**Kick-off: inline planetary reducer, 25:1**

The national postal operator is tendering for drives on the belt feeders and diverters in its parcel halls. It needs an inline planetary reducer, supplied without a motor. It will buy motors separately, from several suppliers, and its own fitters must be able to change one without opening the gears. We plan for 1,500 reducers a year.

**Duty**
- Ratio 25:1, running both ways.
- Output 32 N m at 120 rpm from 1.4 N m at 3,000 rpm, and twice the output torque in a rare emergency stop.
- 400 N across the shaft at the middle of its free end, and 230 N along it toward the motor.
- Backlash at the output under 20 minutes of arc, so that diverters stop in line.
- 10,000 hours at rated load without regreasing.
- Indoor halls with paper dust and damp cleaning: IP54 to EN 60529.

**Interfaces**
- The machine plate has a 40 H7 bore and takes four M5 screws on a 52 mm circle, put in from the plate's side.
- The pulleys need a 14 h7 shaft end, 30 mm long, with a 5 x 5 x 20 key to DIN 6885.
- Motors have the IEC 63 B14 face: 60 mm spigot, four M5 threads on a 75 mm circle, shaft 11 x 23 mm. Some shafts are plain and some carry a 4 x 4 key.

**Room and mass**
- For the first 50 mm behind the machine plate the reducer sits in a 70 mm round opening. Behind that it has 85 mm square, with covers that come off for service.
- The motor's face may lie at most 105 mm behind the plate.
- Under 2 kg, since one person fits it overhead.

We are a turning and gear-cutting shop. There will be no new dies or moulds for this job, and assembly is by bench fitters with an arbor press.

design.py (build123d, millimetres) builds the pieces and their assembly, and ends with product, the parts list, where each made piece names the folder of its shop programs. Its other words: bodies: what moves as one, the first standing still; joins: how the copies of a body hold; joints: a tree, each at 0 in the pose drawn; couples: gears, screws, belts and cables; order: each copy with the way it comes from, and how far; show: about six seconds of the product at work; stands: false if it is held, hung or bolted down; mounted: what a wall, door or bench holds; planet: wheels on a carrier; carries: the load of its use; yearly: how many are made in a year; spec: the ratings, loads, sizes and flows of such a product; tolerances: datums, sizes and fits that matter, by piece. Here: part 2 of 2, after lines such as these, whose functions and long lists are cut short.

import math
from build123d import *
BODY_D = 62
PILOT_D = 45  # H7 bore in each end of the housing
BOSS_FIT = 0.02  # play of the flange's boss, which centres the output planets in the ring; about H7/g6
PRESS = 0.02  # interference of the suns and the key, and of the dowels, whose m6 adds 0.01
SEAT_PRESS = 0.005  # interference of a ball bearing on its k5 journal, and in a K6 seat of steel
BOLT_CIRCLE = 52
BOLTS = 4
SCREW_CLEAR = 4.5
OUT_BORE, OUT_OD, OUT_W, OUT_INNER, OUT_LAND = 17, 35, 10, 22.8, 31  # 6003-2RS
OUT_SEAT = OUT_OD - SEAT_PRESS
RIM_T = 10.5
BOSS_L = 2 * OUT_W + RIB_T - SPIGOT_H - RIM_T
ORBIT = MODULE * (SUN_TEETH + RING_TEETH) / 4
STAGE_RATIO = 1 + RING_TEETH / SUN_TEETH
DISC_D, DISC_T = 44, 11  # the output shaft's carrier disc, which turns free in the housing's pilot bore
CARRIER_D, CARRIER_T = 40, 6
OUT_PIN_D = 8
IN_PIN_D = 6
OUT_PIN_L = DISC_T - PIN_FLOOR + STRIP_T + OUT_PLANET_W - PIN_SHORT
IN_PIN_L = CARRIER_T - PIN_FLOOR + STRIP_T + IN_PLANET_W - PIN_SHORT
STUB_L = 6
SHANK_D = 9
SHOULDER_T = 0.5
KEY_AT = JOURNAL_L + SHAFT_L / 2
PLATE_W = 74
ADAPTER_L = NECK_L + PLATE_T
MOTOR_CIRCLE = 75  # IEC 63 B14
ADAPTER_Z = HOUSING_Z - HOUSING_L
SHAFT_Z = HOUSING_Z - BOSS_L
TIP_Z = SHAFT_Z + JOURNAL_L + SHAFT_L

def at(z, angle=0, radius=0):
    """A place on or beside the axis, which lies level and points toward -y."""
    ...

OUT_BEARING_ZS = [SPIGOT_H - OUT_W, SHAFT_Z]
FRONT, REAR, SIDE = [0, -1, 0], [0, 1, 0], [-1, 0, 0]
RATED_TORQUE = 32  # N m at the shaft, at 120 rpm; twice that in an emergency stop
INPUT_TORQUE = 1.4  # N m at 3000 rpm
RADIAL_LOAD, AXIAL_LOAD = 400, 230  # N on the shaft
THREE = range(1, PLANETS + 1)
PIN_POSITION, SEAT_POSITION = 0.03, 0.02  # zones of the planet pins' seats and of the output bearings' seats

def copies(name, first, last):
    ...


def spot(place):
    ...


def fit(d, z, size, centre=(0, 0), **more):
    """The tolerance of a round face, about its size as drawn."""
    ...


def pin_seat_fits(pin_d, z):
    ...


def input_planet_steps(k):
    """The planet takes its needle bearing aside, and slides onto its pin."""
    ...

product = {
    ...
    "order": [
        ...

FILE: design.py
        {"group": "middle stage", "steps": [
            {"put": ["Stage carrier-1"]},
            {"put": copies("Input pin", 1, 3), "from": REAR, "travel": 20},
            {"put": ["Output sun-1"], "from": FRONT, "travel": 15},
            {"put": ["Spacer washer-1"], "from": FRONT, "travel": 20},  # stuck on with grease
            {"put": copies("Input thrust washer", 1, 3), "from": REAR, "travel": 15},
        ]},
        {"put": ["@middle stage"], "from": REAR, "travel": 45},
        *[step for k in THREE for step in input_planet_steps(k)],  # then the other 4 g of the grease
        {"put": ["Wear plate-1"], "from": REAR, "travel": 15},
        {"group": "input end", "steps": [
            {"put": ["Motor adapter-1"]},
            {"put": ["Case O-ring-2"], "from": FRONT, "travel": 10},
            {"put": ["Bearing O-ring-1"], "from": REAR, "travel": 30},
            {"put": ["Input bearing outer-1", "Input bearing inner-1", *copies("Input bearing seal", 1, 2)], "from": REAR, "travel": 35},
            {"put": ["Bore circlip-1"], "from": REAR, "travel": 30},
            {"group": "hub", "steps": [
                {"put": ["Input hub-1"]},
                {"put": ["Input sun-1"], "from": FRONT, "travel": 15},
                {"put": ["Clamp collar-1"], "from": REAR, "travel": 15},
                {"put": ["Collar pin-1"], "from": SIDE, "travel": 15},
                {"put": ["Clamp screw-1"], "from": SIDE, "travel": 25},
            ]},
            {"put": ["@hub"], "from": REAR, "travel": 50},  # with the inner ring backed by a sleeve
            {"put": ["Input circlip-1"], "from": FRONT, "travel": 25},
        ]},
        {"put": ["@input end"], "from": REAR, "travel": 25},  # the hub is turned by its keyway until the sun drops in
        {"put": copies("Rear screw", 1, BOLTS), "from": REAR, "travel": 45},
        {"put": ["Key-1"], "from": SIDE, "travel": 10},
        {"group": "sealed plug", "steps": [
            {"put": ["Access plug-1"]},
            {"put": ["Plug ring-1"], "from": [1, 0, 0], "travel": 15},  # over the thread, up to the head
        ]},
        {"put": ["@sealed plug"], "from": SIDE, "travel": 20},
    ],
    "show": [
        {"move": {"input": 360 * STAGE_RATIO**2}, "seconds": 4, "steady": True},
        {"move": {"input": 180 * STAGE_RATIO**2}, "seconds": 2, "steady": True},
    ],
    # The fits that carry torque, hold the planet pins and centre the gears; the output bearings' come out as k5 and K6
    "tolerances": {
        "Output shaft": {"datums": [[-ORBIT, 0, -SHOULDER_T - DISC_T], [(OUT_BORE + SEAT_PRESS) / 2, 0, OUT_W]],
                         "features": [fit(OUT_BORE + SEAT_PRESS, OUT_W, "js5"), *pin_seat_fits(OUT_PIN_D, -SHOULDER_T - DISC_T / 2)]},
        "Output flange": {"datums": [[(BODY_D + BOLT_CIRCLE + SCREW_CLEAR) / 4, 0, -RIM_T], [(PILOT_D - BOSS_FIT) / 2, 0, -RIM_T - BOSS_L / 2]],
                          "features": [fit(PILOT_D - BOSS_FIT, -RIM_T - BOSS_L / 2, "js6"),
                                       *[fit(OUT_SEAT, z + OUT_W / 2, "JS6", position=SEAT_POSITION) for z in OUT_BEARING_ZS]]},
        "Stage carrier": {"datums": [[-ORBIT, 0, -CARRIER_T], [CARRIER_D / 2, 0, -CARRIER_T / 2]], "features": pin_seat_fits(IN_PIN_D, -CARRIER_T / 2)},
        "Output pin": {"features": [fit(OUT_PIN_D, OUT_PIN_L / 2, "h5")]},
        "Input pin": {"features": [fit(IN_PIN_D, IN_PIN_L / 2, "h5")]},
        "Input hub": {"features": [fit(SHANK_D, -STUB_L / 2, "JS6")]},
        "Input sun": {"features": [fit(SHANK_D + PRESS, -STUB_L / 2, "js5")]},
    },
    "stands": False,
    "mounted": ["Output flange-1"],
    "carries": [
        {"on": ["Output shaft-1"], "newtons": RADIAL_LOAD},
        {"on": ["Output shaft-1"], "newtons": AXIAL_LOAD, "way": REAR},
    ],
    "spec": {
        "grams": 1600,
        "size": [PLATE_W, TIP_Z - ADAPTER_Z + ADAPTER_L, PLATE_W],
        "ip": 54,
        "mates": [["Output flange-1", f"PCD {BOLT_CIRCLE}"], ["Motor adapter-1", f"PCD {MOTOR_CIRCLE}"]],
        "loads": [
            {"joint": "output", "newton_metres": RATED_TORQUE},
            {"on": "Output shaft-1", "newtons": RADIAL_LOAD, "way": [0, 0, -1], "at": spot(at(SHAFT_Z + KEY_AT))},
        ],
        "work": [{"drive": "input", "by": "motor", "out": "output", "travel": 360 / STAGE_RATIO**2, "newtons": RATED_TORQUE * 1000, "rated": INPUT_TORQUE * 1000}],
    },
}
